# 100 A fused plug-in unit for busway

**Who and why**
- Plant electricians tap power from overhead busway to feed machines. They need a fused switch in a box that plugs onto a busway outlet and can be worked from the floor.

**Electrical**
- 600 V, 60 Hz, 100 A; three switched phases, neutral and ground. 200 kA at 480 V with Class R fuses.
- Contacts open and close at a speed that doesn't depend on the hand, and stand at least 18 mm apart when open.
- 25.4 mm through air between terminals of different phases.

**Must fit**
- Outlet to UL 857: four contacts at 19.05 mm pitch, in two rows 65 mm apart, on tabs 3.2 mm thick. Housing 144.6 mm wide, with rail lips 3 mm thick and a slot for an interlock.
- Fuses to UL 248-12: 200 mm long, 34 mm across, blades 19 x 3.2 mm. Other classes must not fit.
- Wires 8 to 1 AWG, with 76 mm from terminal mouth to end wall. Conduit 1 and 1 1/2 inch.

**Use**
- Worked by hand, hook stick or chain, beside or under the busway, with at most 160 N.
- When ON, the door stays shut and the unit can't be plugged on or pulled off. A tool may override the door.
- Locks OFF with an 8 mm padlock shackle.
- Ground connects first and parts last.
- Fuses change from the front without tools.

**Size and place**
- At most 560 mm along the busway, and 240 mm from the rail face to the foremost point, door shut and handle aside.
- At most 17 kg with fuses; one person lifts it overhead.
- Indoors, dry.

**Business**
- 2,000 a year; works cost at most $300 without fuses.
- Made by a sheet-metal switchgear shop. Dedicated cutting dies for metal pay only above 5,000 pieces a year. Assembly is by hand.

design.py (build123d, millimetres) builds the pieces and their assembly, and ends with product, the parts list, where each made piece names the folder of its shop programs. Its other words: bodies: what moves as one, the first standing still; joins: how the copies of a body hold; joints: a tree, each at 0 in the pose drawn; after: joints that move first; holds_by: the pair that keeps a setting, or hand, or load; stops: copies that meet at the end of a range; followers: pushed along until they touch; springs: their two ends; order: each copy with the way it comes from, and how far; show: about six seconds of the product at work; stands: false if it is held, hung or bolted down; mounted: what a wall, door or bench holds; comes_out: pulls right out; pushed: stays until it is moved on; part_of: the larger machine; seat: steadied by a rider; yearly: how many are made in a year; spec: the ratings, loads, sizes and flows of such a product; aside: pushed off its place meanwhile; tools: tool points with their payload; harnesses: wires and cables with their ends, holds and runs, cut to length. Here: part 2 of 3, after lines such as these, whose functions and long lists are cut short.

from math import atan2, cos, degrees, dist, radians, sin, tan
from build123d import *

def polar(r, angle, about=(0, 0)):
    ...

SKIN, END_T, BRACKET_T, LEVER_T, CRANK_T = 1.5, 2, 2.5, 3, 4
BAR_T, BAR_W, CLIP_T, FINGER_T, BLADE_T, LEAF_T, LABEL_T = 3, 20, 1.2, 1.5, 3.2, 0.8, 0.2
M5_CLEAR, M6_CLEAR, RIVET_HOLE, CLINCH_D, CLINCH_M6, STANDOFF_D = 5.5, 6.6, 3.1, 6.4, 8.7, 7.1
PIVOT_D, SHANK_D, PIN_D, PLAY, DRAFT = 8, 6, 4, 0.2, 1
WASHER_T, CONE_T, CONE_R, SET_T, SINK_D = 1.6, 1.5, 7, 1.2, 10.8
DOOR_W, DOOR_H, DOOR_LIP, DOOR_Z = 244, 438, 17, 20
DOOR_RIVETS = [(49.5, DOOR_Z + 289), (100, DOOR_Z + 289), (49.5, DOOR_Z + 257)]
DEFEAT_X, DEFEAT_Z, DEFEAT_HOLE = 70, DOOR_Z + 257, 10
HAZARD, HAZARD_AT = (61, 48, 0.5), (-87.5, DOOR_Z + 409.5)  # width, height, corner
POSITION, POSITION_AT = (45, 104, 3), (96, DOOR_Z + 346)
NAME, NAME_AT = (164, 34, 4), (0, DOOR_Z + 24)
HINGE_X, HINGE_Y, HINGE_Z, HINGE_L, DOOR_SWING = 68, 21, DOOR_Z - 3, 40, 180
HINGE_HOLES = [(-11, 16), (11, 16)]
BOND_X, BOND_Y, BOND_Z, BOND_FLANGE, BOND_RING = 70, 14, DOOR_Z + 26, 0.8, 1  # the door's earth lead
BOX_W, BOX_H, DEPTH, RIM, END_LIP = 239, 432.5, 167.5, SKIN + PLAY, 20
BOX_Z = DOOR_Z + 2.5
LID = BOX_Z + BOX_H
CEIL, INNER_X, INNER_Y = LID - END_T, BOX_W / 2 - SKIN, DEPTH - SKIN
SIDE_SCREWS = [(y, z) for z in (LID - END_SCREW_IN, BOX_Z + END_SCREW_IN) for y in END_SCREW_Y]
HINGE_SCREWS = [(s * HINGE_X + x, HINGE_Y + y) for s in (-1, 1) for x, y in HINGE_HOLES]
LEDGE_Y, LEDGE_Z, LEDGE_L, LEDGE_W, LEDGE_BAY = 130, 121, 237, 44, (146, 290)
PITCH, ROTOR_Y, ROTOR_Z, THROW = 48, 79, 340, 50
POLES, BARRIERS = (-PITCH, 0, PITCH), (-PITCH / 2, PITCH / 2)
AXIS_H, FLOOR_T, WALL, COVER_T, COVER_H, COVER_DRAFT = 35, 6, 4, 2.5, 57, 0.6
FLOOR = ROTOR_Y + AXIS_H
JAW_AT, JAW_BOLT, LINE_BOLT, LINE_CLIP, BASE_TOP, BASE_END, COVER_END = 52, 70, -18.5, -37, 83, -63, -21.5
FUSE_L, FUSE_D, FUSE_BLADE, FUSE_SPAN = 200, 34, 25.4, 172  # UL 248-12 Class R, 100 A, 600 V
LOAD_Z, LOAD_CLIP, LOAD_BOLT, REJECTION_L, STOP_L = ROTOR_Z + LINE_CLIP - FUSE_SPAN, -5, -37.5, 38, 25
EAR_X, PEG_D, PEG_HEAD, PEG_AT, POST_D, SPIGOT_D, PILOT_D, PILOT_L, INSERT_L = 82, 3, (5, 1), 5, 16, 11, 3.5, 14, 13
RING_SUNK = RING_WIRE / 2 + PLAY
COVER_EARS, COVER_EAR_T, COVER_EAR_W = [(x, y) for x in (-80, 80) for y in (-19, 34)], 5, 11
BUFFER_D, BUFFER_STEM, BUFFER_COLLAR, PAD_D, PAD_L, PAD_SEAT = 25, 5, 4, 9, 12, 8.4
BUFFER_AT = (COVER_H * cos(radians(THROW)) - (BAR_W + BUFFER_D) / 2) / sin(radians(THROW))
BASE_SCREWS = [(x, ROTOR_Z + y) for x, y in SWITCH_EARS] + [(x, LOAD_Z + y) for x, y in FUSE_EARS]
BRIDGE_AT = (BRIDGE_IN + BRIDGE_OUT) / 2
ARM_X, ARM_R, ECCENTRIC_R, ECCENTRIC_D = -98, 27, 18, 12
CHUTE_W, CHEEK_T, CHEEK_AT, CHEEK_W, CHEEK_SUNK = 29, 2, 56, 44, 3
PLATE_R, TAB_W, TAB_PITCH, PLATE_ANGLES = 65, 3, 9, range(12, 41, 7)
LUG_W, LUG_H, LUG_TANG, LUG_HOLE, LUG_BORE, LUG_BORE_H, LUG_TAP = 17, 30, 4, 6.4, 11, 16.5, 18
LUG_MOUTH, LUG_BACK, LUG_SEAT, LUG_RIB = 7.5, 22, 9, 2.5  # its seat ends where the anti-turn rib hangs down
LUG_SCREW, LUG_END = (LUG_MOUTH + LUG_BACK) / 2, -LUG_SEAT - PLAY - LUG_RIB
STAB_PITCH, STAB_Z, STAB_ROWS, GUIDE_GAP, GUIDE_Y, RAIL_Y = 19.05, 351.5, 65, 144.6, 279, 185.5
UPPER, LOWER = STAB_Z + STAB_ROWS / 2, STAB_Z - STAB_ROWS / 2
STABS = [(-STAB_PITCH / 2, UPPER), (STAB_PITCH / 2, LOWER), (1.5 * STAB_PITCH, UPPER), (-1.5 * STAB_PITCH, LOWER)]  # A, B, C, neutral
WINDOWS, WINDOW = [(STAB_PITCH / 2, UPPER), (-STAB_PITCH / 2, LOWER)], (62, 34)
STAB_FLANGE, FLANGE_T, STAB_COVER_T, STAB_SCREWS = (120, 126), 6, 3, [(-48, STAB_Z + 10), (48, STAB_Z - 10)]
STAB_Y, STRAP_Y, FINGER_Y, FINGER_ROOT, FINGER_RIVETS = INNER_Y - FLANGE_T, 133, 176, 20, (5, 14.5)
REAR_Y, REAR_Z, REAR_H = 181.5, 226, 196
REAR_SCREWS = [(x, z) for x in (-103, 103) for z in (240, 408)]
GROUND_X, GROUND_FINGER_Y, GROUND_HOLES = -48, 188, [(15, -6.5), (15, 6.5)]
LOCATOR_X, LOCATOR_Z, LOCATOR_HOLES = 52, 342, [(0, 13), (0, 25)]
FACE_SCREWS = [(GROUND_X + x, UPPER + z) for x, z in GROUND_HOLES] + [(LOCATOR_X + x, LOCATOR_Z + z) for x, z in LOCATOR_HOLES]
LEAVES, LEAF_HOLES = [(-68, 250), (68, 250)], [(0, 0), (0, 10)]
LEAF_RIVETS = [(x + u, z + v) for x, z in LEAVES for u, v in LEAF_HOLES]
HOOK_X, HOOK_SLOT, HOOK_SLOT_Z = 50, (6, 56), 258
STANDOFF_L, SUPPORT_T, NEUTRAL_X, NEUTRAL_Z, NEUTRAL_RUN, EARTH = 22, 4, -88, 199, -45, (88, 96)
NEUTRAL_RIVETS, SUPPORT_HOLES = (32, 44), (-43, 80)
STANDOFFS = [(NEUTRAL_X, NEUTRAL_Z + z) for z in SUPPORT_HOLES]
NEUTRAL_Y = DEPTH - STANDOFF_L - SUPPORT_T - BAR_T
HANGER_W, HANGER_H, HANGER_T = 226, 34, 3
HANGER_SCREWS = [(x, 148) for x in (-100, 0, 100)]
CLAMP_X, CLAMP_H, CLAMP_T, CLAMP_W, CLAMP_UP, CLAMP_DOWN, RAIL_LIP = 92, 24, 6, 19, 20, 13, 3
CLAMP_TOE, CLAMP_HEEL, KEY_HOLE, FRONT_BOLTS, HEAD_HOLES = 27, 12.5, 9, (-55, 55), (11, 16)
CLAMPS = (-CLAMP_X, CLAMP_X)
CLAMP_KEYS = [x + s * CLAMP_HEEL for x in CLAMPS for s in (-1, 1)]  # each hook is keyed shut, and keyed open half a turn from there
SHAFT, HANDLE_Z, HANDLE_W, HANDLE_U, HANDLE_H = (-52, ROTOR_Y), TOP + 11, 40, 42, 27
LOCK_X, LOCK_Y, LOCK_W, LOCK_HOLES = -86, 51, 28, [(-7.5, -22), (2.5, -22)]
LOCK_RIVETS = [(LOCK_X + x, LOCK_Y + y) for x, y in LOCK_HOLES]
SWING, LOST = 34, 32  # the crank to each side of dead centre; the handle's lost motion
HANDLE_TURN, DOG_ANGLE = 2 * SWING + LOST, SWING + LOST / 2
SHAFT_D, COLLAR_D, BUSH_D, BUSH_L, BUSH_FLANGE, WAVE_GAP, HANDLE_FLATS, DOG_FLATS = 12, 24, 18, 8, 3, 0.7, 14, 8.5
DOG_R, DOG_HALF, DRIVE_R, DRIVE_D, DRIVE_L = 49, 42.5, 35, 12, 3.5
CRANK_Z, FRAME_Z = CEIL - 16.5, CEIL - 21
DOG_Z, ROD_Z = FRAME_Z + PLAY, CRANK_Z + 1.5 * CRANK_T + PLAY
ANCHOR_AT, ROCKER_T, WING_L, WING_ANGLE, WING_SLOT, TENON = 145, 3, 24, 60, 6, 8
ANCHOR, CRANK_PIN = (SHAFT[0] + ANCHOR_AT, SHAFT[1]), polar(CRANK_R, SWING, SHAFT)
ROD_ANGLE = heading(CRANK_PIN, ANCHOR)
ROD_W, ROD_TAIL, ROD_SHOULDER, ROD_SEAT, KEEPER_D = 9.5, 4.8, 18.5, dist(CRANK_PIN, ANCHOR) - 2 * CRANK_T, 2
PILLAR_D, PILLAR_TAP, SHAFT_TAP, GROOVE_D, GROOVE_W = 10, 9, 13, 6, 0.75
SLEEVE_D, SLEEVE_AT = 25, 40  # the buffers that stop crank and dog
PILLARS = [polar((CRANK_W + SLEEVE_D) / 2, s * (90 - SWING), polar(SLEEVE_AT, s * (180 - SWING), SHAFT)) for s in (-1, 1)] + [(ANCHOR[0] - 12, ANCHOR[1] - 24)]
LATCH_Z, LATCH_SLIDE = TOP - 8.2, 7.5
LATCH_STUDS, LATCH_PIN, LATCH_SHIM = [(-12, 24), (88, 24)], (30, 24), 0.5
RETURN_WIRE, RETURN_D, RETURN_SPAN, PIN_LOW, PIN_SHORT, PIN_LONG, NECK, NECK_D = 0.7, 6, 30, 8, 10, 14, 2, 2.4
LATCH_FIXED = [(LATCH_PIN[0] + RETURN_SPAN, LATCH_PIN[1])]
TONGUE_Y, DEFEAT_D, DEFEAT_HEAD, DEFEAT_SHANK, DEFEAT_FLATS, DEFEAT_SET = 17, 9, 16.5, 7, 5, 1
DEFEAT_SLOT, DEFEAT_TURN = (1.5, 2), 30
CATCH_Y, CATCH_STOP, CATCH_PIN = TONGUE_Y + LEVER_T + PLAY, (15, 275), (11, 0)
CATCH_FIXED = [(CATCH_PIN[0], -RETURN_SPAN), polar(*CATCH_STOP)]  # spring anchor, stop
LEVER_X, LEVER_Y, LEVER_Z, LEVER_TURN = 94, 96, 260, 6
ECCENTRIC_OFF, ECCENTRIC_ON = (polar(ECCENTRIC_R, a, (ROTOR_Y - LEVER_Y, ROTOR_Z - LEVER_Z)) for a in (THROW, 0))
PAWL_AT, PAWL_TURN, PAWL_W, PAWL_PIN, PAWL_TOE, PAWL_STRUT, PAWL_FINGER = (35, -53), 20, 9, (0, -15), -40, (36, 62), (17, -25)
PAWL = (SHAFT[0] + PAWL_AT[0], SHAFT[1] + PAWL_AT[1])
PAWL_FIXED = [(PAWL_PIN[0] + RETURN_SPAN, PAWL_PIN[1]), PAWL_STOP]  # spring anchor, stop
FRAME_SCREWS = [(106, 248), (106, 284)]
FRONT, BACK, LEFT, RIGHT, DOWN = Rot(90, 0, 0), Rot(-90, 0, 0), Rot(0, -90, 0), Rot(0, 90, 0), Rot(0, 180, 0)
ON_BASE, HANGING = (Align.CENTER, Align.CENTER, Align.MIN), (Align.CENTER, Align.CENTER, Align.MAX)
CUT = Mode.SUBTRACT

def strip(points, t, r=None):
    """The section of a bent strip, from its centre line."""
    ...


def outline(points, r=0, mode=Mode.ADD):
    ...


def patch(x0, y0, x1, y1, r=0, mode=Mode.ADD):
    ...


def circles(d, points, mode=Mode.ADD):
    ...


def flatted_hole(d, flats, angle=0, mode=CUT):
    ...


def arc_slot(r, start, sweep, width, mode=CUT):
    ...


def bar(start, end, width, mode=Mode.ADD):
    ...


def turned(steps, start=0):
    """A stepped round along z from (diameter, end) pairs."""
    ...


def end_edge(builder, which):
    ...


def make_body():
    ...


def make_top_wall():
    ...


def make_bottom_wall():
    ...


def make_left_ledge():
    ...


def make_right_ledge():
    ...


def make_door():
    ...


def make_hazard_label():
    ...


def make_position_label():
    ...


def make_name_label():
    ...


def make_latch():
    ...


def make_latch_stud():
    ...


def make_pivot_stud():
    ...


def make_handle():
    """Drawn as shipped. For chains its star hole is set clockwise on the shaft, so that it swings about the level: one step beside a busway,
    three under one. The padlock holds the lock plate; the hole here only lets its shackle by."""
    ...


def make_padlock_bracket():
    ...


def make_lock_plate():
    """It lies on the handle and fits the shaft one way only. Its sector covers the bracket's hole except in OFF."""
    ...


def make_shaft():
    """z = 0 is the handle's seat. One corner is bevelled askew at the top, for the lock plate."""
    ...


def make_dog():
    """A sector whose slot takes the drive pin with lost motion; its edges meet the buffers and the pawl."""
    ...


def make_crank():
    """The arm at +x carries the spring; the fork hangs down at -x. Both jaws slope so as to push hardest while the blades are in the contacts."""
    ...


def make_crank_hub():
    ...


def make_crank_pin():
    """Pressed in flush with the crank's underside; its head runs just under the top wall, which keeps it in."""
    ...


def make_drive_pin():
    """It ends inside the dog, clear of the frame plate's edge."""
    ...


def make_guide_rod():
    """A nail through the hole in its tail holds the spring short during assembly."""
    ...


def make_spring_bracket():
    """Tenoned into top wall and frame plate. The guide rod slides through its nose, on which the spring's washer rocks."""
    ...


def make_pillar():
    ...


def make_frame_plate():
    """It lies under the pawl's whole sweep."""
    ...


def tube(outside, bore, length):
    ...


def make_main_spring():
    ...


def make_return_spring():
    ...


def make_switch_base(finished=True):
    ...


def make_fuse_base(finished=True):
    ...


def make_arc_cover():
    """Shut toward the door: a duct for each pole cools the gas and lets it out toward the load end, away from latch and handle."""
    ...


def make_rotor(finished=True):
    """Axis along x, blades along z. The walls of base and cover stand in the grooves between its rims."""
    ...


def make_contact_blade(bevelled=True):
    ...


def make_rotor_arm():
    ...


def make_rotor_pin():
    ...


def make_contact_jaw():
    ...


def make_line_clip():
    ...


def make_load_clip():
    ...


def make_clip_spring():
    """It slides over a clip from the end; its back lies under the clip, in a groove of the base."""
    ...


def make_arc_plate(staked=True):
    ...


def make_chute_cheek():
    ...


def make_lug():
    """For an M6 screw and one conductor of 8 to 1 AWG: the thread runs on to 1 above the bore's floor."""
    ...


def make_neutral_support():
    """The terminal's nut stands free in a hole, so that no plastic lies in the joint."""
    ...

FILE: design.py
# Stabs and straps: a strap's origin is where it enters the stab insulator
def tongue(start):
    root = FINGER_Y - STAB_Y
    with BuildPart() as p:
        with BuildSketch(Plane.YZ):
            patch(start, -BAR_W / 2, root + FINGER_ROOT, BAR_W / 2)
            patch(0.1, -16, 3.5, 16)  # ears, trapped between insulator and cover
            circles(RIVET_HOLE, [(root + y, 0) for y in FINGER_RIVETS], CUT)
        extrude(amount=BAR_T / 2, both=True)
    return p.part


def strap(stab, face, run, end):
    """It leaves the tongue sideways, and runs up or down at x = run as far as z = end."""
    x, y, z = run - stab[0], face + BAR_T / 2 - STAB_Y, end - stab[1]
    w = BAR_W / 2
    with BuildPart() as p:
        add(tongue(0))
        with BuildSketch():
            strip([(0, 0), (0, y), (x + w * x / abs(x), y)], BAR_T)
        extrude(amount=w, both=True)
        with BuildSketch(Plane.XZ.offset(-y)):
            patch(x - w, 0, x + w, z, 3)
        extrude(amount=BAR_T / 2, both=True)
    return p.part


def line_strap(pole):
    (x, z), bolt = STABS[pole], ROTOR_Z + JAW_BOLT
    with BuildPart() as p:
        add(strap((x, z), STRAP_Y, POLES[pole], bolt + CONE_R))
        with Locations(Pos(POLES[pole] - x, 0, bolt - z) * FRONT):
            Hole(M6_CLEAR / 2)
    return p.part


def make_left_strap():
    return line_strap(0)


def make_right_strap():
    return line_strap(2)


def make_neutral_strap():
    (x, z), w, corner = STABS[3], BAR_W / 2, NEUTRAL_RIVETS[1]
    with BuildPart() as p:
        add(strap((x, z), NEUTRAL_Y, NEUTRAL_RUN, NEUTRAL_Z + corner - w))
        with BuildSketch(Pos(NEUTRAL_X - x, NEUTRAL_Y - STAB_Y, NEUTRAL_Z - z) * FRONT):
            patch(0, corner - w, NEUTRAL_RUN - NEUTRAL_X, corner + w)
            patch(-w, -LUG_SEAT, w, corner + w, 1)
            circles(4.1, [(0, y) for y in NEUTRAL_RIVETS], CUT)
            Circle(CLINCH_M6 / 2, mode=CUT)
        extrude(amount=-BAR_T)
    return p.part


def make_middle_strap():
    """It rises on edge between the other two, and steps aside to give its bolt room."""
    x, y, z = POLES[1] - STABS[1][0], STRAP_Y + BAR_T / 2 - STAB_Y, ROTOR_Z + JAW_BOLT - STABS[1][1]
    step, rear, front, w, pad = 6, -STAB_COVER_T - 0.5, y + 1.5 * BAR_T, BAR_W / 2, 8.5
    with BuildPart() as p:
        add(tongue(rear))
        with BuildSketch(Plane.XZ.offset(-rear)):
            strip([(0, -w), (0, 26), (step, 56), (step, z + pad)], BAR_T)
        extrude(amount=rear - front)
        with BuildSketch(Plane.XY.offset(z)):
            strip([(step, rear), (step, y), (x - CONE_R, y)], BAR_T)
        extrude(amount=pad, both=True)
        with BuildSketch(Plane.XZ.offset(-y)):
            circles(M6_CLEAR, [(x, z)])
        extrude(amount=BAR_T, both=True, mode=CUT)
    return p.part


def make_jaw_post():
    """Its shoulder lies behind the base's floor, so that the blade cannot pull the jaw up."""
    return bushing([(POST_D, STRAP_Y - FLOOR - FLOOR_T - PLAY), (SPIGOT_D, STRAP_Y - FLOOR)], 0, 6)


def make_stab_finger():
    """A pair stands 1.5 open; each presses 31 N on a busway tab 3.2 thick."""
    x = (BAR_T + FINGER_T) / 2
    with BuildPart() as p:
        with BuildSketch():
            strip([(x, 0), (x, FINGER_ROOT + 2), (x + 2, FINGER_ROOT + 10), (x - 0.8, 53), (x + 2.2, 59)], FINGER_T)
        extrude(amount=BAR_W / 2, both=True)
        with BuildSketch(Plane.YZ):
            circles(RIVET_HOLE, [(y, 0) for y in FINGER_RIVETS])
        extrude(amount=BAR_T, mode=CUT)
    return p.part


def stab_pockets():
    places = [(x, z - STAB_Z) for x, z in STABS]
    with BuildPart() as p:
        for size, depth in (((15, 25), FLANGE_T + 59.5), ((BAR_T + 0.4, 32.6), 3.6)):
            with BuildSketch():
                with Locations(*places):
                    Rectangle(*size)
            extrude(amount=-depth, taper=DRAFT)
    return p.part


def make_stab_insulator():
    with BuildPart() as p:
        with BuildSketch():
            RectangleRounded(*STAB_FLANGE, 5)
        extrude(amount=-FLANGE_T, taper=DRAFT)
        with BuildSketch(Plane.XY.offset(-FLANGE_T)):
            with Locations(*[(x, z - STAB_Z) for x, z in STABS]):
                RectangleRounded(21, 31, 3)
        extrude(amount=-59.5, taper=DRAFT)
        add(stab_pockets(), mode=CUT)
        with Locations(*[(x, z - STAB_Z) for x, z in STAB_SCREWS]):
            Hole(M5_CLEAR / 2)
    return p.part


def make_stab_cover():
    """A comb that slides down over the four tongues."""
    with BuildPart() as p:
        with BuildSketch():
            RectangleRounded(*STAB_FLANGE, 5)
            for x, z in STABS:
                bar((x, -STAB_FLANGE[1]), (x, z - STAB_Z + BAR_W / 2 + PLAY), BAR_T + 2 * PLAY, CUT)
            circles(M5_CLEAR, [(x, z - STAB_Z) for x, z in STAB_SCREWS], CUT)
        extrude(amount=STAB_COVER_T)
    return p.part


def make_rear_plate():
    m, face = END_T / 2, REAR_Y - DEPTH - END_T / 2
    with BuildPart() as p:
        with BuildSketch():
            strip([(-112, m), (-91, m), (-79, face), (79, face), (91, m), (112, m)], END_T)
        extrude(amount=REAR_H)
        with BuildSketch(Plane.XZ.shift_origin((0, 0, -REAR_Z))):
            with Locations(*WINDOWS):
                RectangleRounded(*WINDOW, 2)
            with Locations((HOOK_X, HOOK_SLOT_Z + 7)):
                RectangleRounded(HOOK_SLOT[0], HOOK_SLOT[1] - 14, 1)
            circles(M5_CLEAR, REAR_SCREWS)
            circles(CLINCH_D, FACE_SCREWS)
            circles(RIVET_HOLE, LEAF_RIVETS)
        extrude(amount=DEPTH - REAR_Y, mode=CUT)
    return p.part


def make_ground_tongue():
    root = GROUND_FINGER_Y - REAR_Y
    with BuildPart() as p:
        with BuildSketch():
            strip([(0, root + FINGER_ROOT), (0, BAR_T / 2), (23, BAR_T / 2)], BAR_T)
        extrude(amount=14, both=True)
        with BuildSketch(Plane.YZ):
            circles(RIVET_HOLE, [(root + y, 0) for y in FINGER_RIVETS])
        extrude(amount=BAR_T, both=True, mode=CUT)
        with BuildSketch(Plane.XZ):
            circles(M5_CLEAR, GROUND_HOLES)
        extrude(amount=-BAR_T, mode=CUT)
    return p.part


def make_ground_spring():
    m = LEAF_T / 2
    with BuildPart() as p:
        with BuildSketch(Plane.YZ):
            strip([(m, -6), (m, 17), (RAIL_Y - REAR_Y + 2, 46), (3, 54)], LEAF_T, 2 * LEAF_T)
        extrude(amount=7, both=True)
        with BuildSketch(Plane.XZ):
            circles(RIVET_HOLE, LEAF_HOLES)
        extrude(amount=-LEAF_T, mode=CUT)
    return p.part


def make_locator():
    """It enters the outlet first, and only the right way round."""
    with BuildPart() as p:
        with BuildSketch(Plane.YZ):
            strip([(68, 0), (CRANK_T / 2, 0), (CRANK_T / 2, 33)], CRANK_T)
        extrude(amount=9, both=True)
        with BuildSketch():
            outline([(-9, 54), (5, 68), (-9, 68)])
        extrude(amount=CRANK_T, both=True, mode=CUT)
        with BuildSketch(Plane.XZ):
            circles(M5_CLEAR, LOCATOR_HOLES)
        extrude(amount=-CRANK_T, mode=CUT)
    return p.part


# Hangers
def hanger(back, height, bolt_z, holes):
    m = HANGER_T / 2
    with BuildPart() as p:
        with BuildSketch(Plane.YZ):
            strip([(HANGER_SCREWS[0][1] - 12 - back, m), (-m, m), (-m, height)], HANGER_T)
        extrude(amount=HANGER_W / 2, both=True)
        fillet(p.edges().filter_by(Axis.Y).group_by(Axis.Z)[-1], 3)
        with Locations(*[(x, y - back) for x, y in HANGER_SCREWS]):
            Hole(M5_CLEAR / 2)
        with BuildSketch(Plane.XZ):
            for d, places in holes:
                circles(d, [(x, bolt_z) for x in places])
        extrude(amount=HANGER_T, mode=CUT)
    return p.part


def make_front_hanger():
    """It passes over the heads on the alignment bracket, which is hooked to the rails first, and takes two bolts of its own."""
    return hanger(RAIL_Y - CRANK_T, HANGER_H, CLAMP_UP, [(M6_CLEAR, FRONT_BOLTS), (HEAD_HOLES[0], [0]), (HEAD_HOLES[1], CLAMPS)])


def make_rear_hanger():
    return hanger(RAIL_Y, BOX_Z, CLAMP_DOWN, [(M6_CLEAR, CLAMPS), (KEY_HOLE, CLAMP_KEYS)])


def make_alignment_bracket():
    """Its arms start wide, so that their bends stand outside the rails."""
    x, m, reach = (GUIDE_GAP + CRANK_T) / 2 + PLAY, -CRANK_T / 2, GUIDE_Y - RAIL_Y
    arm = [(x + CRANK_T, m), (x + CRANK_T, 20), (x, 42), (x, reach - 18), (x + 10, reach)]
    with BuildPart() as p:
        with BuildSketch(Plane.XY.offset(-20)):
            strip([(-x, y) for x, y in arm[::-1]] + arm, CRANK_T)
        extrude(amount=-30)
        with BuildSketch(Plane.XZ):
            patch(-HANGER_W / 2, -16, HANGER_W / 2, HANGER_H - CLAMP_UP, 3)
            patch(10 - x, -25, x - 10, 0)
            for d, places in ((M6_CLEAR, CLAMPS), (KEY_HOLE, CLAMP_KEYS), (6, FRONT_BOLTS), (5, [0])):
                circles(d, [(x, 0) for x in places], CUT)
        extrude(amount=CRANK_T)
    return p.part


def make_rail_hook():
    """Its heel is keyed in the hanger, and its bolt, at 3 N m, draws the toe onto the back of the rail's lip.
    Slackened four turns and swung half round, it stands clear of the rail."""
    y = CLAMP_H - CLAMP_T / 2
    with BuildPart() as p:
        with BuildSketch():
            strip([(CLAMP_HEEL, 0), (CLAMP_HEEL, y), (-CLAMP_TOE, y), (-CLAMP_TOE, RAIL_LIP)], CLAMP_T)
        extrude(amount=CLAMP_W / 2, both=True)
        with Locations((CLAMP_HEEL, 0)):
            Box(CLAMP_T, 2 * HANGER_T, CLAMP_T)
        with Locations(FRONT):
            Hole(3)
    return p.part


# Interlocks
def make_catch_bracket():
    """Its origin is on the defeater's axis, in the door's face."""
    rivets = [(x - DEFEAT_X, z - DEFEAT_Z) for x, z in DOOR_RIVETS]
    y0, y1 = SKIN + LEVER_T / 2, TONGUE_Y + LEVER_T / 2
    with BuildPart() as p:
        with BuildSketch(Plane.XZ.offset(-SKIN)):
            outline([(-33, -7), (-14, -7), (-14, 24), (37, 24), (37, 42), (-33, 42)], 2)
        extrude(amount=-LEVER_T)
        with BuildSketch(Plane.YZ.offset(-10)):
            strip([(y0, 30), (y0, 17), (y1, 17), (y1, -RETURN_SPAN - 7)], LEVER_T)
        extrude(amount=27)
        with BuildSketch(Plane.XZ):
            circles(3.3, rivets)
            circles(DEFEAT_SHANK + PLAY, [(0, 0)])
            circles(PIN_D, CATCH_FIXED)
        extrude(amount=-CATCH_Y, mode=CUT)
    return p.part


def make_defeater():
    """z = 0 is the shoulder on the bracket; the tail is riveted over the catch."""
    seat = -LEVER_T - PLAY
    end = seat - CRANK_T
    with BuildPart() as p:
        turned([(DEFEAT_D, end), (DEFEAT_SHANK, 0), (DEFEAT_D, DEFEAT_HEAD)], end - DEFEAT_SET)
        with Locations((-DEFEAT_FLATS / 2 - 2, 0, end), (DEFEAT_FLATS / 2 + 2, 0, end)):
            Box(4, DEFEAT_D, CRANK_T, align=ON_BASE, mode=CUT)
        with Locations((0, 0, DEFEAT_HEAD)):
            Box(DEFEAT_SLOT[0], DEFEAT_D, DEFEAT_SLOT[1], align=HANGING, mode=CUT)
    return p.part


def make_catch():
    with BuildPart() as p:
        with BuildSketch(Plane.XZ):
            outline([(-8, 8), (6, 8), (29, 4), (29, -5), (7, -5), (7, -21), (-13, -21)], 2)
            flatted_hole(DEFEAT_SHANK, DEFEAT_FLATS)
            circles(PIN_D, [CATCH_PIN], CUT)
            arc_slot(CATCH_STOP[0], CATCH_STOP[1] - DEFEAT_TURN, DEFEAT_TURN, PIN_D + PLAY)
        extrude(amount=-CRANK_T)
    return p.part


def make_interlock_lever():
    """Door hook in front, a fork above for the rotor's eccentric, the busway hook behind."""
    m, hook = -LEVER_T / 2, HOOK_X - LEVER_X
    off, on = Vector(ECCENTRIC_OFF), Vector(ECCENTRIC_ON).rotate(Axis.Z, LEVER_TURN)
    with BuildPart() as p:
        with BuildSketch(Plane.YZ):
            outline([(-92.5, -15), (12, -15), (12, 24), (-10, 24), (-22, 0), (-80, 0), (-80, 9), (-82.5, 9), (-92.5, 0)], 1)
            outline([(-12, 10), (12, 10), (off.X + 13, off.Y + 5), (off.X - 19, off.Y + 5)], 2)
            bar(on - (off - on) / 2, 2 * off - on, ECCENTRIC_D + 1, CUT)
            circles(PIVOT_D, [(0, 0)], CUT)
        extrude(amount=-LEVER_T)
        with BuildSketch(Plane.XY.offset(8)):
            strip([(m, 6), (m, 29), (hook, 29), (hook, 126)], LEVER_T)
        extrude(amount=16)
        with BuildSketch(Plane.YZ.offset(hook)):
            patch(118, -14, 134, 24, 4)
        extrude(amount=LEVER_T / 2, both=True)
    return p.part


def make_pawl():
    """The shut door presses its toe; set free, its strut stands in the dog's way and its finger on a stop."""
    with BuildPart() as p:
        with BuildSketch():
            Circle(10)
            for end in (polar(*PAWL_STRUT), polar(*PAWL_FINGER), (PAWL_TOE, SKIN + PAWL_W / 2 - PAWL[1])):
                bar((0, 0), end, PAWL_W)
            bar((0, 0), PAWL_PIN, PIN_D + 2 * LEVER_T)
            circles(PIVOT_D, [(0, 0)], CUT)
            circles(PIN_D, [PAWL_PIN], CUT)
        extrude(amount=LEVER_T)
    return p.part


def make_interlock_frame():
    """Its origin is on the lever's pivot."""
    m, foot = LEVER_T / 2, LEDGE_Y - LEVER_Y - LEVER_T / 2
    with BuildPart() as p:
        with BuildSketch(Plane.XY.offset(-24)):
            strip([(m, -40), (m, foot), (18, foot)], LEVER_T)
        extrude(amount=58)
        with Locations(RIGHT):
            Hole((SHANK_D + 0.1) / 2)
        with BuildSketch(Plane.XZ.offset(-foot)):
            circles(M5_CLEAR, [(x - LEVER_X - PLAY, z - LEVER_Z) for x, z in FRAME_SCREWS])
        extrude(amount=m, both=True, mode=CUT)
    return p.part


# Bought parts
def make_screw(d, length):
    head, height = {4.2: (8, 3.5), 5: (9.5, 3.7), 6: (12, 4.6)}[d]
    with BuildPart() as p:
        turned([(d, 0), (head, height)], -length)
        fillet(end_edge(p, -1), height / 2)
        with BuildSketch(Plane.XY.offset(height)):
            Rectangle(0.85 * d, 1)
            Rectangle(1, 0.85 * d)
        extrude(amount=-2, mode=CUT)
    return p.part


def make_pillar_screw():
    with BuildPart() as p:
        Cone(2.5, 5.6, 3.1, align=HANGING)
        Cylinder(2.5, 10, align=HANGING)
        with BuildSketch():
            RegularPolygon(1.5, 6, major_radius=False)
        extrude(amount=-2, mode=CUT)
    return p.part


def hexagon(height):
    with BuildPart() as p:
        with BuildSketch():
            RegularPolygon(5, 6, major_radius=False)
        extrude(amount=height)
    return p.part


def make_bolt(length):
    with BuildPart() as p:
        add(hexagon(4))
        Cylinder(3, length, align=HANGING)
    return p.part


def make_insert(bored=True):
    """A blind hexagon with a waist; z = 0 is the face that the clip bears on."""
    with BuildPart() as p:
        with Locations((0, 0, -5), (0, 0, -INSERT_L)):
            add(hexagon(5))
        Cylinder(4.25, INSERT_L, align=HANGING)
        if bored:
            Hole(3, INSERT_L - 1.5)
    return p.part


def make_nut():
    with BuildPart() as p:
        add(hexagon(6))
        Cylinder(7.1, 1.1, align=ON_BASE)
        Hole(3)
    return p.part


def bushing(steps, start, bore):
    with BuildPart() as p:
        turned(steps, start)
        Hole(bore / 2)
    return p.part


def make_lug_screw():
    with BuildPart() as p:
        Cylinder(5, 16, align=HANGING)
        with BuildSketch():
            RegularPolygon(2.5, 6, major_radius=False)
        extrude(amount=-4, mode=CUT)
    return p.part


def make_rivet(d, grip):
    with BuildPart() as p:
        turned([(1.75 * d, -grip), (d, 0), (1.75 * d, 0.6 * d)], -grip - 0.6 * d)
        fillet(end_edge(p, 0) + end_edge(p, -1), 0.58 * d)
    return p.part


def make_blind_rivet():
    with BuildPart() as p:
        turned([(4.4, -SKIN - LEVER_T), (3.2, 0), (5.5, 0.9)], -SKIN - LEVER_T - 2.5)
        fillet(end_edge(p, -1), 0.8)
        Hole(1)
    return p.part


def make_neck_pin(length):
    """z = 0 is the middle of the neck."""
    with BuildPart() as p:
        turned([(PIN_D, -0.7), (NECK_D, 0.7), (PIN_D, NECK)], NECK - length)
    return p.part


def make_headed_pin(length):
    """The long one holds a blade without a notch above the clip's mouth; the short one is the other blade's stop."""
    with BuildPart() as p:
        turned([(PEG_HEAD[0], 0), (PEG_D, length)], -PEG_HEAD[1])
    return p.part


def make_stop_pad():
    """Three of them stop the closing rotor."""
    with BuildPart() as p:
        turned([(PAD_D, PAD_L)])
    return p.part


def make_buffer():
    """Three domes stop the opening blades, whose back edges meet them squarely."""
    with BuildPart() as p:
        Sphere(BUFFER_D / 2, arc_size2=0, align=HANGING)
        Cylinder(BUFFER_STEM / 2, COVER_T, align=ON_BASE)
        with Locations((0, 0, COVER_T)):
            Cone(BUFFER_STEM / 2 + 0.7, 1.5, 3, align=ON_BASE)
    return p.part


def make_earth_stud():
    with BuildPart() as p:
        turned([(7.5, BOND_FLANGE), (6, 12)])
    return p.part


def make_e_clip():
    with BuildPart() as p:
        with BuildSketch():
            Circle(6)
            Circle(GROOVE_D / 2, mode=CUT)
            patch(0, -2.5, 6, 2.5, mode=CUT)
        extrude(amount=0.7)
    return p.part


def make_fuse():
    body = FUSE_L / 2 - FUSE_BLADE
    with BuildPart() as p:
        turned([(FUSE_D, 24 - body), (FUSE_D - 1.5, body - 24), (FUSE_D, body)], -body)
        Box(BLADE_T, 19, FUSE_L)
        with Locations((0, 9.5, -FUSE_SPAN / 2)):  # Class R rejection notch
            Box(BLADE_T, 25.4, 7, mode=CUT)
    return p.part


def make_fixed_leaf():
    z = BOX_Z - HINGE_Z - SKIN / 2
    with BuildPart() as p:
        with BuildSketch(Plane.YZ):
            strip([(1, 1), (5, z), (24, z)], SKIN)
            Circle(3)
        extrude(amount=HINGE_L / 4, both=True)
        with BuildSketch(Plane.XY.offset(z)):
            patch(-HINGE_L / 2, 8, HINGE_L / 2, 24, 2)
        extrude(amount=SKIN / 2, both=True)
        Cylinder(1.45, HINGE_L, rotation=(0, 90, 0))
        with Locations(*HINGE_HOLES):
            Hole(M5_CLEAR / 2)
    return p.part


def make_door_leaf():
    with BuildPart() as p:
        with BuildSketch(Plane.YZ):
            patch(4 - HINGE_Y, 3 - SKIN, 0, 3)
            Circle(3)
            Circle(1.5, mode=CUT)
        extrude(amount=HINGE_L / 2, both=True)
        Box(HINGE_L / 2 + 2 * PLAY, 8, 8, mode=CUT)
    return p.part


def facing(y, points, way=FRONT):
    return [Pos(x, y, z) * way for x, z in points]


def level(z, points, way=Rot()):
    return [Pos(x, y, z) * way for x, y in points]


def poles(z):
    return [(x, z) for x in POLES]


# Places
ROTOR = Pos(0, ROTOR_Y, ROTOR_Z) * Rot(THROW, 0, 0)
ARM = Pos(ARM_X, ROTOR_Y, ROTOR_Z) * Rot(THROW / 2, 0, 0)
ROD = Pos(*CRANK_PIN, ROD_Z) * Rot(0, 0, ROD_ANGLE)
STAB_ROOTS = [Pos(x, FINGER_Y, z) for x, z in STABS] + [Pos(GROUND_X, GROUND_FINGER_Y, UPPER)]
LUGS = facing(FLOOR - CLIP_T, poles(LOAD_Z + LOAD_BOLT)) + facing(NEUTRAL_Y, [(NEUTRAL_X, NEUTRAL_Z)]) + facing(INNER_Y, [EARTH])
POST_JOINTS = facing(STRAP_Y + BAR_T, poles(ROTOR_Z + JAW_BOLT), BACK) + facing(FLOOR - CLIP_T, poles(ROTOR_Z + JAW_BOLT))
CLIP_JOINTS = facing(FLOOR - CLIP_T, poles(ROTOR_Z + LINE_BOLT))
LUG_JOINTS = [at * Pos(0, 0, LUG_TANG) for at in LUGS]
REACH = PIN_SHORT - NECK
LATCH_PINS = [Pos(x, y, LATCH_Z + BRACKET_T - REACH) * DOWN for x, y in [LATCH_PIN] + LATCH_FIXED]
CATCH_PINS = [Pos(DEFEAT_X + x, CATCH_Y + REACH, DEFEAT_Z + z) * BACK for x, z in [CATCH_PIN] + CATCH_FIXED]
PAWL_PINS = [Pos(*PAWL, DOG_Z + PIN_LOW - NECK + PLAY) * Pos(x, y) for x, y in [PAWL_PIN] + PAWL_FIXED]
HOOK_JOINTS = [Pos(x, RAIL_Y - t, z) * FRONT for t, z in ((CRANK_T, LID + CLAMP_UP), (HANGER_T, BOX_Z - CLAMP_DOWN)) for x in CLAMPS]
FRONT_JOINTS = facing(RAIL_Y - CRANK_T - HANGER_T, [(x, LID + CLAMP_UP) for x in FRONT_BOLTS])
BONDS = [Pos(-BOND_X, SKIN, BOND_Z) * BACK, Pos(BOND_X, BOND_Y, BOX_Z + END_T)]

if __name__ == "__main__":
    finger, blade, jaw, line_clip, load_clip, post = make_stab_finger(), make_contact_blade(), make_contact_jaw(), make_line_clip(), make_load_clip(), make_jaw_post()
    arc_plate, cheek, lug, fuse, pillar, pivot_stud = make_arc_plate(), make_chute_cheek(), make_lug(), make_fuse(), make_pillar(), make_pivot_stud()
    rail_hook, ground_spring, return_spring, fixed_leaf, door_leaf = make_rail_hook(), make_ground_spring(), make_return_spring(), make_fixed_leaf(), make_door_leaf()
    clip_spring, rejection_pin, latch_stud, pillar_screw = make_clip_spring(), make_headed_pin(REJECTION_L), make_latch_stud(), make_pillar_screw()
    buffer, earth_stud, shim, stop_pin, stop_pad = make_buffer(), make_earth_stud(), tube(14, 8, LATCH_SHIM), make_headed_pin(STOP_L), make_stop_pad()
    sleeve, insert, lug_nut, front_bolt = tube(SLEEVE_D, PILLAR_D + 0.5, CEIL - FRAME_Z), make_insert(), bushing([(CLINCH_M6, 0), (11, 4)], -0.9, 6), make_bolt(8)
    screw = {size: make_screw(*size) for size in [(4.2, 13), (4.2, 16), (5, 8), (5, 10), (5, 16), (5, 25), (6, 12), (6, 16)]}
    cone, clinch, standoff = tube(2 * CONE_R, 6.4, CONE_T), bushing([(CLINCH_D, 0), (8.7, 2)], -0.9, 5), tube(STANDOFF_D, 5, STANDOFF_L)
    nut, hook_bolt, lug_screw, short_pin, long_pin = make_nut(), make_bolt(35), make_lug_screw(), make_neck_pin(PIN_SHORT), make_neck_pin(PIN_LONG)
    blind_rivet, finger_rivet, leaf_rivet, lock_rivet = make_blind_rivet(), make_rivet(3, BAR_T + 2 * FINGER_T), make_rivet(3, END_T + LEAF_T), make_rivet(4, END_T + CRANK_T)
    neutral_rivet = make_rivet(4, BAR_T + SUPPORT_T)
    assembly = Compound(children=[
        Pos(0, 0, BOX_Z) * make_body(),  # Body-1
        Pos(0, 0, LID) * make_top_wall(),  # Top wall-1
        Pos(0, 0, BOX_Z) * DOWN * make_bottom_wall(),  # Bottom wall-1
        Pos(-INNER_X, LEDGE_Y, LEDGE_Z) * make_left_ledge(),  # Left ledge-1
        Pos(INNER_X, LEDGE_Y, LEDGE_Z) * make_right_ledge(),  # Right ledge-1
        *[Pos(s * BOX_W / 2, y, z) * way * screw[5, 8] for s, way in ((-1, LEFT), (1, RIGHT)) for y, z in SIDE_SCREWS],  # Wall screw
        *[at * clinch for at in facing(INNER_Y, REAR_SCREWS) + facing(DEPTH, STAB_SCREWS, BACK)],  # Clinch nut
        *[Pos(s * (INNER_X - END_T), y, z) * way * clinch for s, way in ((-1, RIGHT), (1, LEFT)) for y, z in SIDE_SCREWS],  # Wall nut
        *[at * clinch for at in level(CEIL, HANGER_SCREWS, DOWN) + level(BOX_Z + END_T, HANGER_SCREWS + HINGE_SCREWS)],  # End nut
        *[at * clinch for at in facing(LEDGE_Y + BRACKET_T, sorted(BASE_SCREWS + FRAME_SCREWS), BACK)],  # Ledge nut
        *[at * clinch for at in facing(REAR_Y - END_T, FACE_SCREWS)],  # Face nut
        *[at * standoff for at in facing(DEPTH, STANDOFFS)],  # Standoff

        Pos(0, 0, DOOR_Z) * make_door(),  # Door-1
        *[Pos(x, HINGE_Y, HINGE_Z) * fixed_leaf for x in (-HINGE_X, HINGE_X)],  # Fixed hinge half
        *[Pos(x, HINGE_Y, HINGE_Z) * door_leaf for x in (-HINGE_X, HINGE_X)],  # Door hinge half
        *[at * screw[5, 8] for at in level(BOX_Z - SKIN, HINGE_SCREWS, DOWN)],  # Hinge screw
        *[at * earth_stud for at in BONDS],  # Earth stud
        *[at * Pos(0, 0, BOND_FLANGE + BOND_RING) * nut for at in BONDS],  # Earth nut
        FRONT * Pos(*HAZARD_AT) * make_hazard_label(),  # Hazard label-1
        FRONT * Pos(*POSITION_AT) * make_position_label(),  # Position label-1
        FRONT * Pos(*NAME_AT) * make_name_label(),  # Name label-1
        Pos(DEFEAT_X, 0, DEFEAT_Z) * make_catch_bracket(),  # Catch bracket-1
        *[at * blind_rivet for at in facing(0, DOOR_RIVETS)],  # Door rivet
        Pos(DEFEAT_X, TONGUE_Y, DEFEAT_Z) * FRONT * make_defeater(),  # Defeater-1
        Pos(DEFEAT_X, CATCH_Y, DEFEAT_Z) * make_catch(),  # Catch-1
        Pos(0, 0, LATCH_Z) * make_latch(),  # Latch-1
        *[at * latch_stud for at in level(CEIL, LATCH_STUDS, DOWN)],  # Latch stud
        *[at * shim for at in level(CEIL - PLAY / 2, LATCH_STUDS, DOWN)],  # Latch washer
        *[pins[0] * short_pin for pins in (LATCH_PINS, CATCH_PINS)],  # Short pin
        PAWL_PINS[0] * make_neck_pin(PIN_LOW),  # Pawl pin-1
        *[at * long_pin for pins in (LATCH_PINS, CATCH_PINS, PAWL_PINS) for at in pins[1:]],  # Long pin
        *[Pos(pins[0].position) * way * Pos(0, 0, PIN_D / 2) * return_spring for pins, way in ((LATCH_PINS, RIGHT), (CATCH_PINS, DOWN), (PAWL_PINS, RIGHT))],  # Return spring

        Pos(*SHAFT, HANDLE_Z) * make_handle(),  # Handle-1
        Pos(*SHAFT, HANDLE_Z) * make_shaft(),  # Shaft-1
        Pos(*SHAFT, HANDLE_Z + HANDLE_H) * make_lock_plate(),  # Lock plate-1
        Pos(*SHAFT, HANDLE_Z + HANDLE_H + LEVER_T) * tube(25, 6.4, WASHER_T),  # Handle washer-1
        Pos(*SHAFT, HANDLE_Z + HANDLE_H + LEVER_T + WASHER_T) * screw[6, 12],  # Handle screw-1
        Pos(*SHAFT, LID) * bushing([(BUSH_D, 0), (COLLAR_D, BUSH_FLANGE)], BUSH_FLANGE - BUSH_L, SHAFT_D),  # Bush-1
        Pos(*SHAFT, LID + BUSH_FLANGE) * tube(24, 13, 0.5),  # Wave washer-1
        Pos(LOCK_X, LOCK_Y, LID) * make_padlock_bracket(),  # Padlock bracket-1
        *[at * lock_rivet for at in level(LID + CRANK_T, LOCK_RIVETS)],  # Bracket rivet
        Pos(*SHAFT, DOG_Z) * Rot(0, 0, DOG_ANGLE) * make_dog(),  # Dog-1
        Pos(*SHAFT, CRANK_Z) * Rot(0, 0, SWING) * make_crank(),  # Crank-1
        Pos(*SHAFT, CRANK_Z) * make_crank_hub(),  # Crank hub-1
        Pos(*CRANK_PIN, CRANK_Z) * make_crank_pin(),  # Crank pin-1
        Pos(*polar(DRIVE_R, SWING, SHAFT), CRANK_Z) * DOWN * make_drive_pin(),  # Drive pin-1
        Pos(*SHAFT, FRAME_Z - LEVER_T) * DOWN * make_e_clip(),  # E-clip-1
        ROD * make_guide_rod(),  # Guide rod-1
        ROD * Pos(ROD_SHOULDER, 0, 0) * RIGHT * tube(18, 10.5, WASHER_T),  # Seat washer-1
        ROD * Pos(ROD_SEAT - ROCKER_T, 0, 0) * RIGHT * tube(17, 6.4, ROCKER_T),  # Rocker washer-1
        ROD * Pos(ROD_SHOULDER + WASHER_T, 0, 0) * RIGHT * make_main_spring(),  # Main spring-1
        Pos(*ANCHOR, FRAME_Z) * make_spring_bracket(),  # Spring bracket-1
        *[at * pillar for at in level(CEIL, PILLARS, DOWN)],  # Pillar
        *[at * sleeve for at in level(FRAME_Z, PILLARS[:2])],  # Stop sleeve
        Pos(*SHAFT, FRAME_Z) * make_frame_plate(),  # Frame plate-1
        *[at * pillar_screw for at in level(FRAME_Z - LEVER_T - PLAY, PILLARS, DOWN)],  # Pillar screw

        Pos(0, FLOOR, ROTOR_Z) * FRONT * make_switch_base(),  # Switch base-1
        Pos(0, FLOOR, LOAD_Z) * FRONT * make_fuse_base(),  # Fuse base-1
        *[at * screw[5, 25] for at in facing(FLOOR, BASE_SCREWS)],  # Base screw
        ROTOR * make_rotor(),  # Rotor-1
        *[ROTOR * Pos(x, 0, 0) * blade for x in POLES],  # Contact blade
        ARM * make_rotor_arm(),  # Rotor arm-1
        ARM * Pos(-LEVER_T, 0, ARM_R) * LEFT * make_rotor_pin(),  # Rotor pin-1
        ARM * Pos(-LEVER_T, 0, 0) * LEFT * tube(20, 4.3, 1.2),  # Arm washer-1
        ARM * Pos(-LEVER_T - 1.2, 0, 0) * LEFT * screw[4.2, 13],  # Arm screw-1
        *[at * jaw for at in facing(FLOOR, poles(ROTOR_Z + JAW_AT))],  # Contact jaw
        *[at * line_clip for at in facing(FLOOR, poles(ROTOR_Z))],  # Line clip
        *[at * load_clip for at in facing(FLOOR, poles(LOAD_Z))],  # Load clip
        *[at * clip_spring for z in (LOAD_Z + LOAD_CLIP, ROTOR_Z + LINE_CLIP, ROTOR_Z, ROTOR_Z + JAW_AT) for at in facing(FLOOR + RING_SUNK, poles(z))],  # Clip spring
        *[at * rejection_pin for at in facing(FLOOR + PLAY / 2, poles(LOAD_Z))],  # Rejection pin
        *[at * stop_pin for at in facing(FLOOR + PLAY / 2, poles(ROTOR_Z + LINE_CLIP + PEG_AT))],  # Fuse stop
        *[at * insert for at in facing(FLOOR, poles(LOAD_Z + LOAD_BOLT) + poles(ROTOR_Z + LINE_BOLT))],  # Insert
        *[at * stop_pad for at in facing(FLOOR - PAD_SEAT, poles(ROTOR_Z + BRIDGE_AT))],  # Stop pad
        *[Pos(x, ROTOR_Y, LOAD_Z + FUSE_SPAN / 2) * fuse for x in POLES],  # Fuse
        *[Pos(x, ROTOR_Y, ROTOR_Z) * Rot(a, 0, 0) * Pos(0, 0, PLATE_R) * arc_plate for x in POLES for a in PLATE_ANGLES],  # Arc plate
        *[Pos(x + s * (CHUTE_W + CHEEK_T) / 2, ROTOR_Y, ROTOR_Z) * cheek for x in POLES for s in (-1, 1)],  # Chute cheek
        Pos(0, ROTOR_Y, ROTOR_Z) * FRONT * make_arc_cover(),  # Arc cover-1
        *[at * buffer for at in facing(ROTOR_Y - COVER_H, poles(ROTOR_Z + BUFFER_AT))],  # Buffer

        *[Pos(x, ROTOR_Y - COVER_EAR_T, ROTOR_Z + y) * FRONT * screw[4.2, 16] for x, y in COVER_EARS],  # Cover screw
        *[at * lug for at in LUGS],  # Lug
        *[at * Pos(0, LUG_SCREW, LUG_H + 6) * lug_screw for at in LUGS],  # Lug screw
        *[at * cone for at in POST_JOINTS + CLIP_JOINTS + LUG_JOINTS],  # Conical washer
        *[at * Pos(0, 0, CONE_T) * screw[6, 12] for at in POST_JOINTS],  # Post screw
        *[at * Pos(0, 0, CONE_T) * screw[6, 12] for at in CLIP_JOINTS],  # Clip screw
        *[at * Pos(0, 0, CONE_T) * screw[6, 16] for at in LUG_JOINTS[:4]],  # Terminal screw
        LUG_JOINTS[4] * Pos(0, 0, CONE_T) * screw[6, 12],  # Earth screw-1
        *[at * lug_nut for at in facing(NEUTRAL_Y + BAR_T, [(NEUTRAL_X, NEUTRAL_Z)], BACK) + facing(DEPTH, [EARTH], BACK)],  # Lug nut
        *[at * neutral_rivet for at in facing(NEUTRAL_Y, [(NEUTRAL_X, NEUTRAL_Z + z) for z in NEUTRAL_RIVETS])],  # Neutral rivet
        Pos(NEUTRAL_X, DEPTH - STANDOFF_L, NEUTRAL_Z) * FRONT * make_neutral_support(),  # Neutral support-1
        *[at * screw[5, 10] for at in facing(NEUTRAL_Y + BAR_T, STANDOFFS)],  # Support screw

        Pos(LEVER_X, LEVER_Y, LEVER_Z) * make_interlock_lever(),  # Interlock lever-1
        Pos(*PAWL, DOG_Z) * make_pawl(),  # Pawl-1
        Pos(LEVER_X + PLAY, LEVER_Y, LEVER_Z) * make_interlock_frame(),  # Interlock frame-1
        *[at * pivot_stud for at in (Pos(LEVER_X + PLAY, LEVER_Y, LEVER_Z) * LEFT, Pos(*PAWL, FRAME_Z))],  # Pivot stud
        *[at * screw[5, 10] for at in facing(LEDGE_Y - LEVER_T, FRAME_SCREWS)],  # Frame screw

        Pos(0, STAB_Y, STAB_Z) * FRONT * make_stab_insulator(),  # Stab insulator-1
        Pos(0, STAB_Y, STAB_Z) * FRONT * make_stab_cover(),  # Stab cover-1
        *[at * screw[5, 16] for at in facing(STAB_Y - STAB_COVER_T, STAB_SCREWS)],  # Stab screw
        Pos(STABS[0][0], STAB_Y, STABS[0][1]) * make_left_strap(),  # Left strap-1
        Pos(STABS[1][0], STAB_Y, STABS[1][1]) * make_middle_strap(),  # Middle strap-1
        Pos(STABS[2][0], STAB_Y, STABS[2][1]) * make_right_strap(),  # Right strap-1
        Pos(STABS[3][0], STAB_Y, STABS[3][1]) * make_neutral_strap(),  # Neutral strap-1
        *[at * post for at in facing(STRAP_Y, poles(ROTOR_Z + JAW_BOLT))],  # Jaw post
        *[at * way * finger for at in STAB_ROOTS for way in (Rot(), DOWN)],  # Stab finger
        *[at * Pos(BAR_T / 2 + FINGER_T, y, 0) * RIGHT * finger_rivet for at in STAB_ROOTS for y in FINGER_RIVETS],  # Finger rivet
        Pos(0, DEPTH, REAR_Z) * make_rear_plate(),  # Rear plate-1
        *[at * screw[5, 8] for at in facing(DEPTH + END_T, REAR_SCREWS, BACK)],  # Rear screw
        Pos(GROUND_X, REAR_Y, UPPER) * make_ground_tongue(),  # Ground tongue-1
        Pos(LOCATOR_X, REAR_Y, LOCATOR_Z) * make_locator(),  # Locator-1
        *[at * screw[5, 10] for at in facing(REAR_Y + BAR_T, FACE_SCREWS[:2], BACK) + facing(REAR_Y + CRANK_T, FACE_SCREWS[2:], BACK)],  # Face screw
        *[Pos(x, REAR_Y, z) * ground_spring for x, z in LEAVES],  # Ground spring
        *[at * leaf_rivet for at in facing(REAR_Y + LEAF_T, LEAF_RIVETS, BACK)],  # Ground rivet
        Pos(0, RAIL_Y - CRANK_T, LID) * make_front_hanger(),  # Front hanger-1
        Pos(0, RAIL_Y, BOX_Z) * DOWN * make_rear_hanger(),  # Rear hanger-1
        *[at * screw[5, 8] for at in level(LID + HANGER_T, HANGER_SCREWS) + level(BOX_Z - HANGER_T, HANGER_SCREWS, DOWN)],  # Hanger screw
        Pos(0, RAIL_Y, LID + CLAMP_UP) * make_alignment_bracket(),  # Alignment bracket-1
        Pos(0, RAIL_Y - CRANK_T, LID + CLAMP_UP) * FRONT * screw[5, 8],  # Centre screw-1
        *[Pos(0, RAIL_Y, z) * way * Pos(CLAMP_X, 0, 0) * rail_hook for z in (LID + CLAMP_UP, BOX_Z - CLAMP_DOWN) for way in (DOWN, Rot())],  # Rail hook
        *[at * cone for at in HOOK_JOINTS + FRONT_JOINTS],  # Hook washer
        *[at * Pos(0, 0, CONE_T) * hook_bolt for at in HOOK_JOINTS],  # Hook bolt
        *[at * Pos(0, 0, CONE_T) * front_bolt for at in FRONT_JOINTS],  # Front bolt
    ])


def copies(name, first, last=None):
    return [f"{name}-{n}" for n in (range(first, last + 1) if last else range(1, first + 1))]


def made(material, finish, *names, **words):
    return {name: {"folder": name.lower().replace(" ", "_"), "material": material, "finish": finish, **words} for name in names}


def bought(what, *names, **words):
    return {name: {"bought": what, **words} for name in names}


def put(way, *steps, travel=60):
    """A step for each copy or list of copies, all from one side."""
    return [{"put": [step] if isinstance(step, str) else step, "from": way, "travel": travel} for step in steps]


def group(name, first, *steps):
    return {"group": name, "steps": [{"put": [first] if isinstance(first, str) else first}, *steps]}


GREY, ZINC, TIN, SILVER, POLYESTER = "#83898b paint", "zinc steel", "tin", "silver", "#7a2a20 plastic"
FROM_FRONT, FROM_BACK, FROM_LEFT, FROM_RIGHT, FROM_ABOVE, FROM_BELOW = [0, -1, 0], [0, 1, 0], [-1, 0, 0], [1, 0, 0], [0, 0, 1], [0, 0, -1]
TONGUES = ["Left strap-1", "Middle strap-1", "Right strap-1", "Neutral strap-1", "Ground tongue-1"]
CLINCHED = {"Body-1": copies("Clinch nut", 6) + copies("Standoff", 2) + ["Lug nut-2"], "Neutral strap-1": ["Lug nut-1"], "Rear plate-1": copies("Face nut", 4),
            "Top wall-1": copies("Wall nut", 2) + copies("Wall nut", 5, 6) + copies("End nut", 3), "Left ledge-1": copies("Ledge nut", 3),
            "Bottom wall-1": copies("Wall nut", 3, 4) + copies("Wall nut", 7, 8) + copies("End nut", 4, 10), "Right ledge-1": copies("Ledge nut", 4, 8)}
SPRUNG_CLIPS, PLATES = copies("Load clip", 3) + 2 * copies("Line clip", 3) + copies("Contact jaw", 3), len(PLATE_ANGLES)

product = {
    "name": "Fusible busway plug-in unit, 100 A 600 V",
    "yearly": 2000,
    "part_of": "busway",
    "stands": False,
    "mounted": copies("Rail hook", 4),  # hooks and hangers pinch the rail lips, which are not drawn
    "pieces": {
        **made("steel DC01", GREY, "Body", "Bottom wall", "Left ledge", "Right ledge", "Door", "Rear plate"),
        **made("structural steel S355", GREY, "Top wall"),
        **made("structural steel S355", ZINC, "Catch bracket", "Padlock bracket", "Interlock frame", "Locator", "Alignment bracket", "Front hanger", "Rear hanger", "Rail hook"),  # bent pieces are of the cold-forming grade S355MC
        **made("structural steel S355", ZINC, "Handle", "Lock plate", "Crank", "Interlock lever", "Latch", "Catch", "Guide rod", "Spring bracket", "Frame plate", "Rotor arm", "Pawl"),
        **made("alloy steel 42CrMo4", ZINC, "Shaft", "Dog"),  # stock that comes quenched and tempered
        **made("steel C45", ZINC, "Crank pin"),
        **made("mild steel S235", ZINC, "Latch stud", "Pivot stud", "Pillar", "Drive pin", "Rotor pin", set=True),
        **made("mild steel S235", "blackened steel", "Defeater", set=True),
        **made("steel DC01", "nickel", "Arc plate", set=True),
        **made("phosphor bronze", "bronze", "Crank hub"),
        **made("phosphor bronze", TIN, "Ground spring"),
        **made("spring steel", "steel", "Main spring", "Return spring"),
        **made("spring steel", "steel", "Clip spring", flexible=True),
        **made("copper CuCr1Zr", SILVER, "Contact jaw", "Line clip", "Load clip", "Stab finger"),  # hard, aged strip; the clips are drawn as they sit on a blade
        **made("copper ETP", SILVER, "Contact blade"),
        **made("copper ETP", TIN, "Jaw post", "Ground tongue"),
        **made("copper ETP", "#2f5f9f plastic", "Left strap", "Middle strap", "Right strap", "Neutral strap"),  # epoxy between the joints, bare tin at them
        **made("aluminium 6061-T6", TIN, "Lug"),
        **made("BMC", POLYESTER, "Switch base", "Fuse base", "Stab insulator"),
        **made("BMC", "black plastic", "Rotor"),
        **made("GPO-3 laminate", POLYESTER, "Stab cover", "Neutral support"),
        **made("vulcanised fibre", "#8a8478 plastic", "Chute cheek"),
        **made("PC V0", "clear", "Arc cover"),
        **made("polyester film", "#c0202e plastic", "Hazard label", "Position label"),
        **made("polyester film", "#161b26 plastic", "Name label"),
        **bought("ISO7045 M5x8 with locking patch", "Wall screw", "Hinge screw", "Rear screw", "Hanger screw", "Centre screw"),
        **bought("ISO7045 M5x10 with locking patch", "Support screw", "Frame screw", "Face screw"),
        **bought("ISO10642 M5x10 with locking patch", "Pillar screw"),
        **bought("ISO7045 M5x16 with locking patch", "Stab screw"),
        **bought("ISO7045 M5x25 with locking patch", "Base screw"),
        **bought("ISO7045 M6x12 with locking patch", "Handle screw"),
        **bought("ISO7045 M6x12", "Post screw", "Clip screw", "Earth screw"),
        **bought("ISO7045 M6x16", "Terminal screw"),
        **bought("ISO4017 M6x8", "Front bolt"),
        **bought("TAPPING 4.2x13", "Arm screw"),
        **bought("TAPPING 4.2x16", "Cover screw"),
        **bought("ISO4017 M6x35", "Hook bolt"),
        **bought("ISO4026 M10x16", "Lug screw"),
        **bought("hexagon flange nut M6, DIN 6923", "Earth nut", material="steel", finish=ZINC, threads=[{"male": False, "d": 6, "pitch": 1, "from": [0, 0, 0], "to": [0, 0, 6]}]),
        **bought("weld stud M6 x 12, ISO 13918 PT", "Earth stud", material="mild steel S235", finish="copper", threads=[{"male": True, "d": 6, "pitch": 1, "from": [0, 0, BOND_FLANGE], "to": [0, 0, 12]}]),
        **bought("push-in polyurethane dome buffer 25 x 12.5, 80 Shore A", "Buffer", material="rubber PU", finish="black rubber"),
        **bought("CLINCH M5", "Clinch nut", "Wall nut", "End nut", "Ledge nut", "Face nut"),
        **bought("CLINCH M6", "Lug nut"),
        **bought("blind mould-in insert M6, hexagon 10 x 13, DIN 16903", "Insert", material="brass C360", finish=TIN, threads=[{"male": False, "d": 6, "pitch": 1, "from": [0, 0, 0], "to": [0, 0, 2 - INSERT_L]}]),
        **bought("polyurethane buffer tube 25 x 10.5, 90 Shore A, 21 long", "Stop sleeve", material="rubber PU", finish="#b8412c plastic"),
        **bought("silicone cord 9, 12 long", "Stop pad", material="silicone", finish="black rubber"),
        **bought("STANDOFF M5x22", "Standoff"),
        **bought("small washer 10.5 x 18, ISO 7092", "Seat washer", material="steel", finish=ZINC),
        **bought("hardened washer 6.4 x 17 x 3, DIN 6340", "Rocker washer", material="steel", finish=ZINC),
        **bought("shim ring 8 x 14 x 0.5, DIN 988", "Latch washer", material="steel", finish=ZINC),
        **bought("wave spring washer 13 x 24, stock 0.2, free height 1.3", "Wave washer", material="spring steel", finish="blackened steel"),  # drawn as a flat ring
        **bought("DIN6799 6", "E-clip"),
        **bought("flat head pin 3 x 38", "Rejection pin", material="steel", finish=ZINC),
        **bought("flat head pin 3 x 25", "Fuse stop", material="steel", finish=ZINC),
        **bought("RIVET 3x6", "Finger rivet"),
        **bought("RIVET 3x2.8", "Ground rivet"),
        **bought("RIVET 4x6", "Bracket rivet"),
        **bought("RIVET 4x7", "Neutral rivet"),
        **bought("blind rivet 3.2 x 8", "Door rivet", material="steel", finish=ZINC, set=True),
        **bought("mudguard washer 6.4 x 25", "Handle washer", material="steel", finish=ZINC),
        **bought("mudguard washer 4.3 x 20", "Arm washer", material="steel", finish=ZINC),
        **bought("conical washer 6.4 x 14, DIN 6796", "Conical washer", "Hook washer", material="steel", finish=ZINC),  # drawn pressed flat
        **bought("grooved pin with neck 4 x 8, DIN 1469", "Pawl pin", material="steel", finish=ZINC),
        **bought("grooved pin with neck 4 x 10, DIN 1469", "Short pin", material="steel", finish=ZINC),
        **bought("grooved pin with neck 4 x 14, DIN 1469", "Long pin", material="steel", finish=ZINC),
        **bought("flanged sintered bronze bush 12 x 18 x 8, flange 24 x 3, ISO 2795", "Bush", material="sintered bronze", finish="bronze"),
        **bought("cranked steel butt hinge 40", "Fixed hinge half", "Door hinge half", material="mild steel S235", finish=GREY),
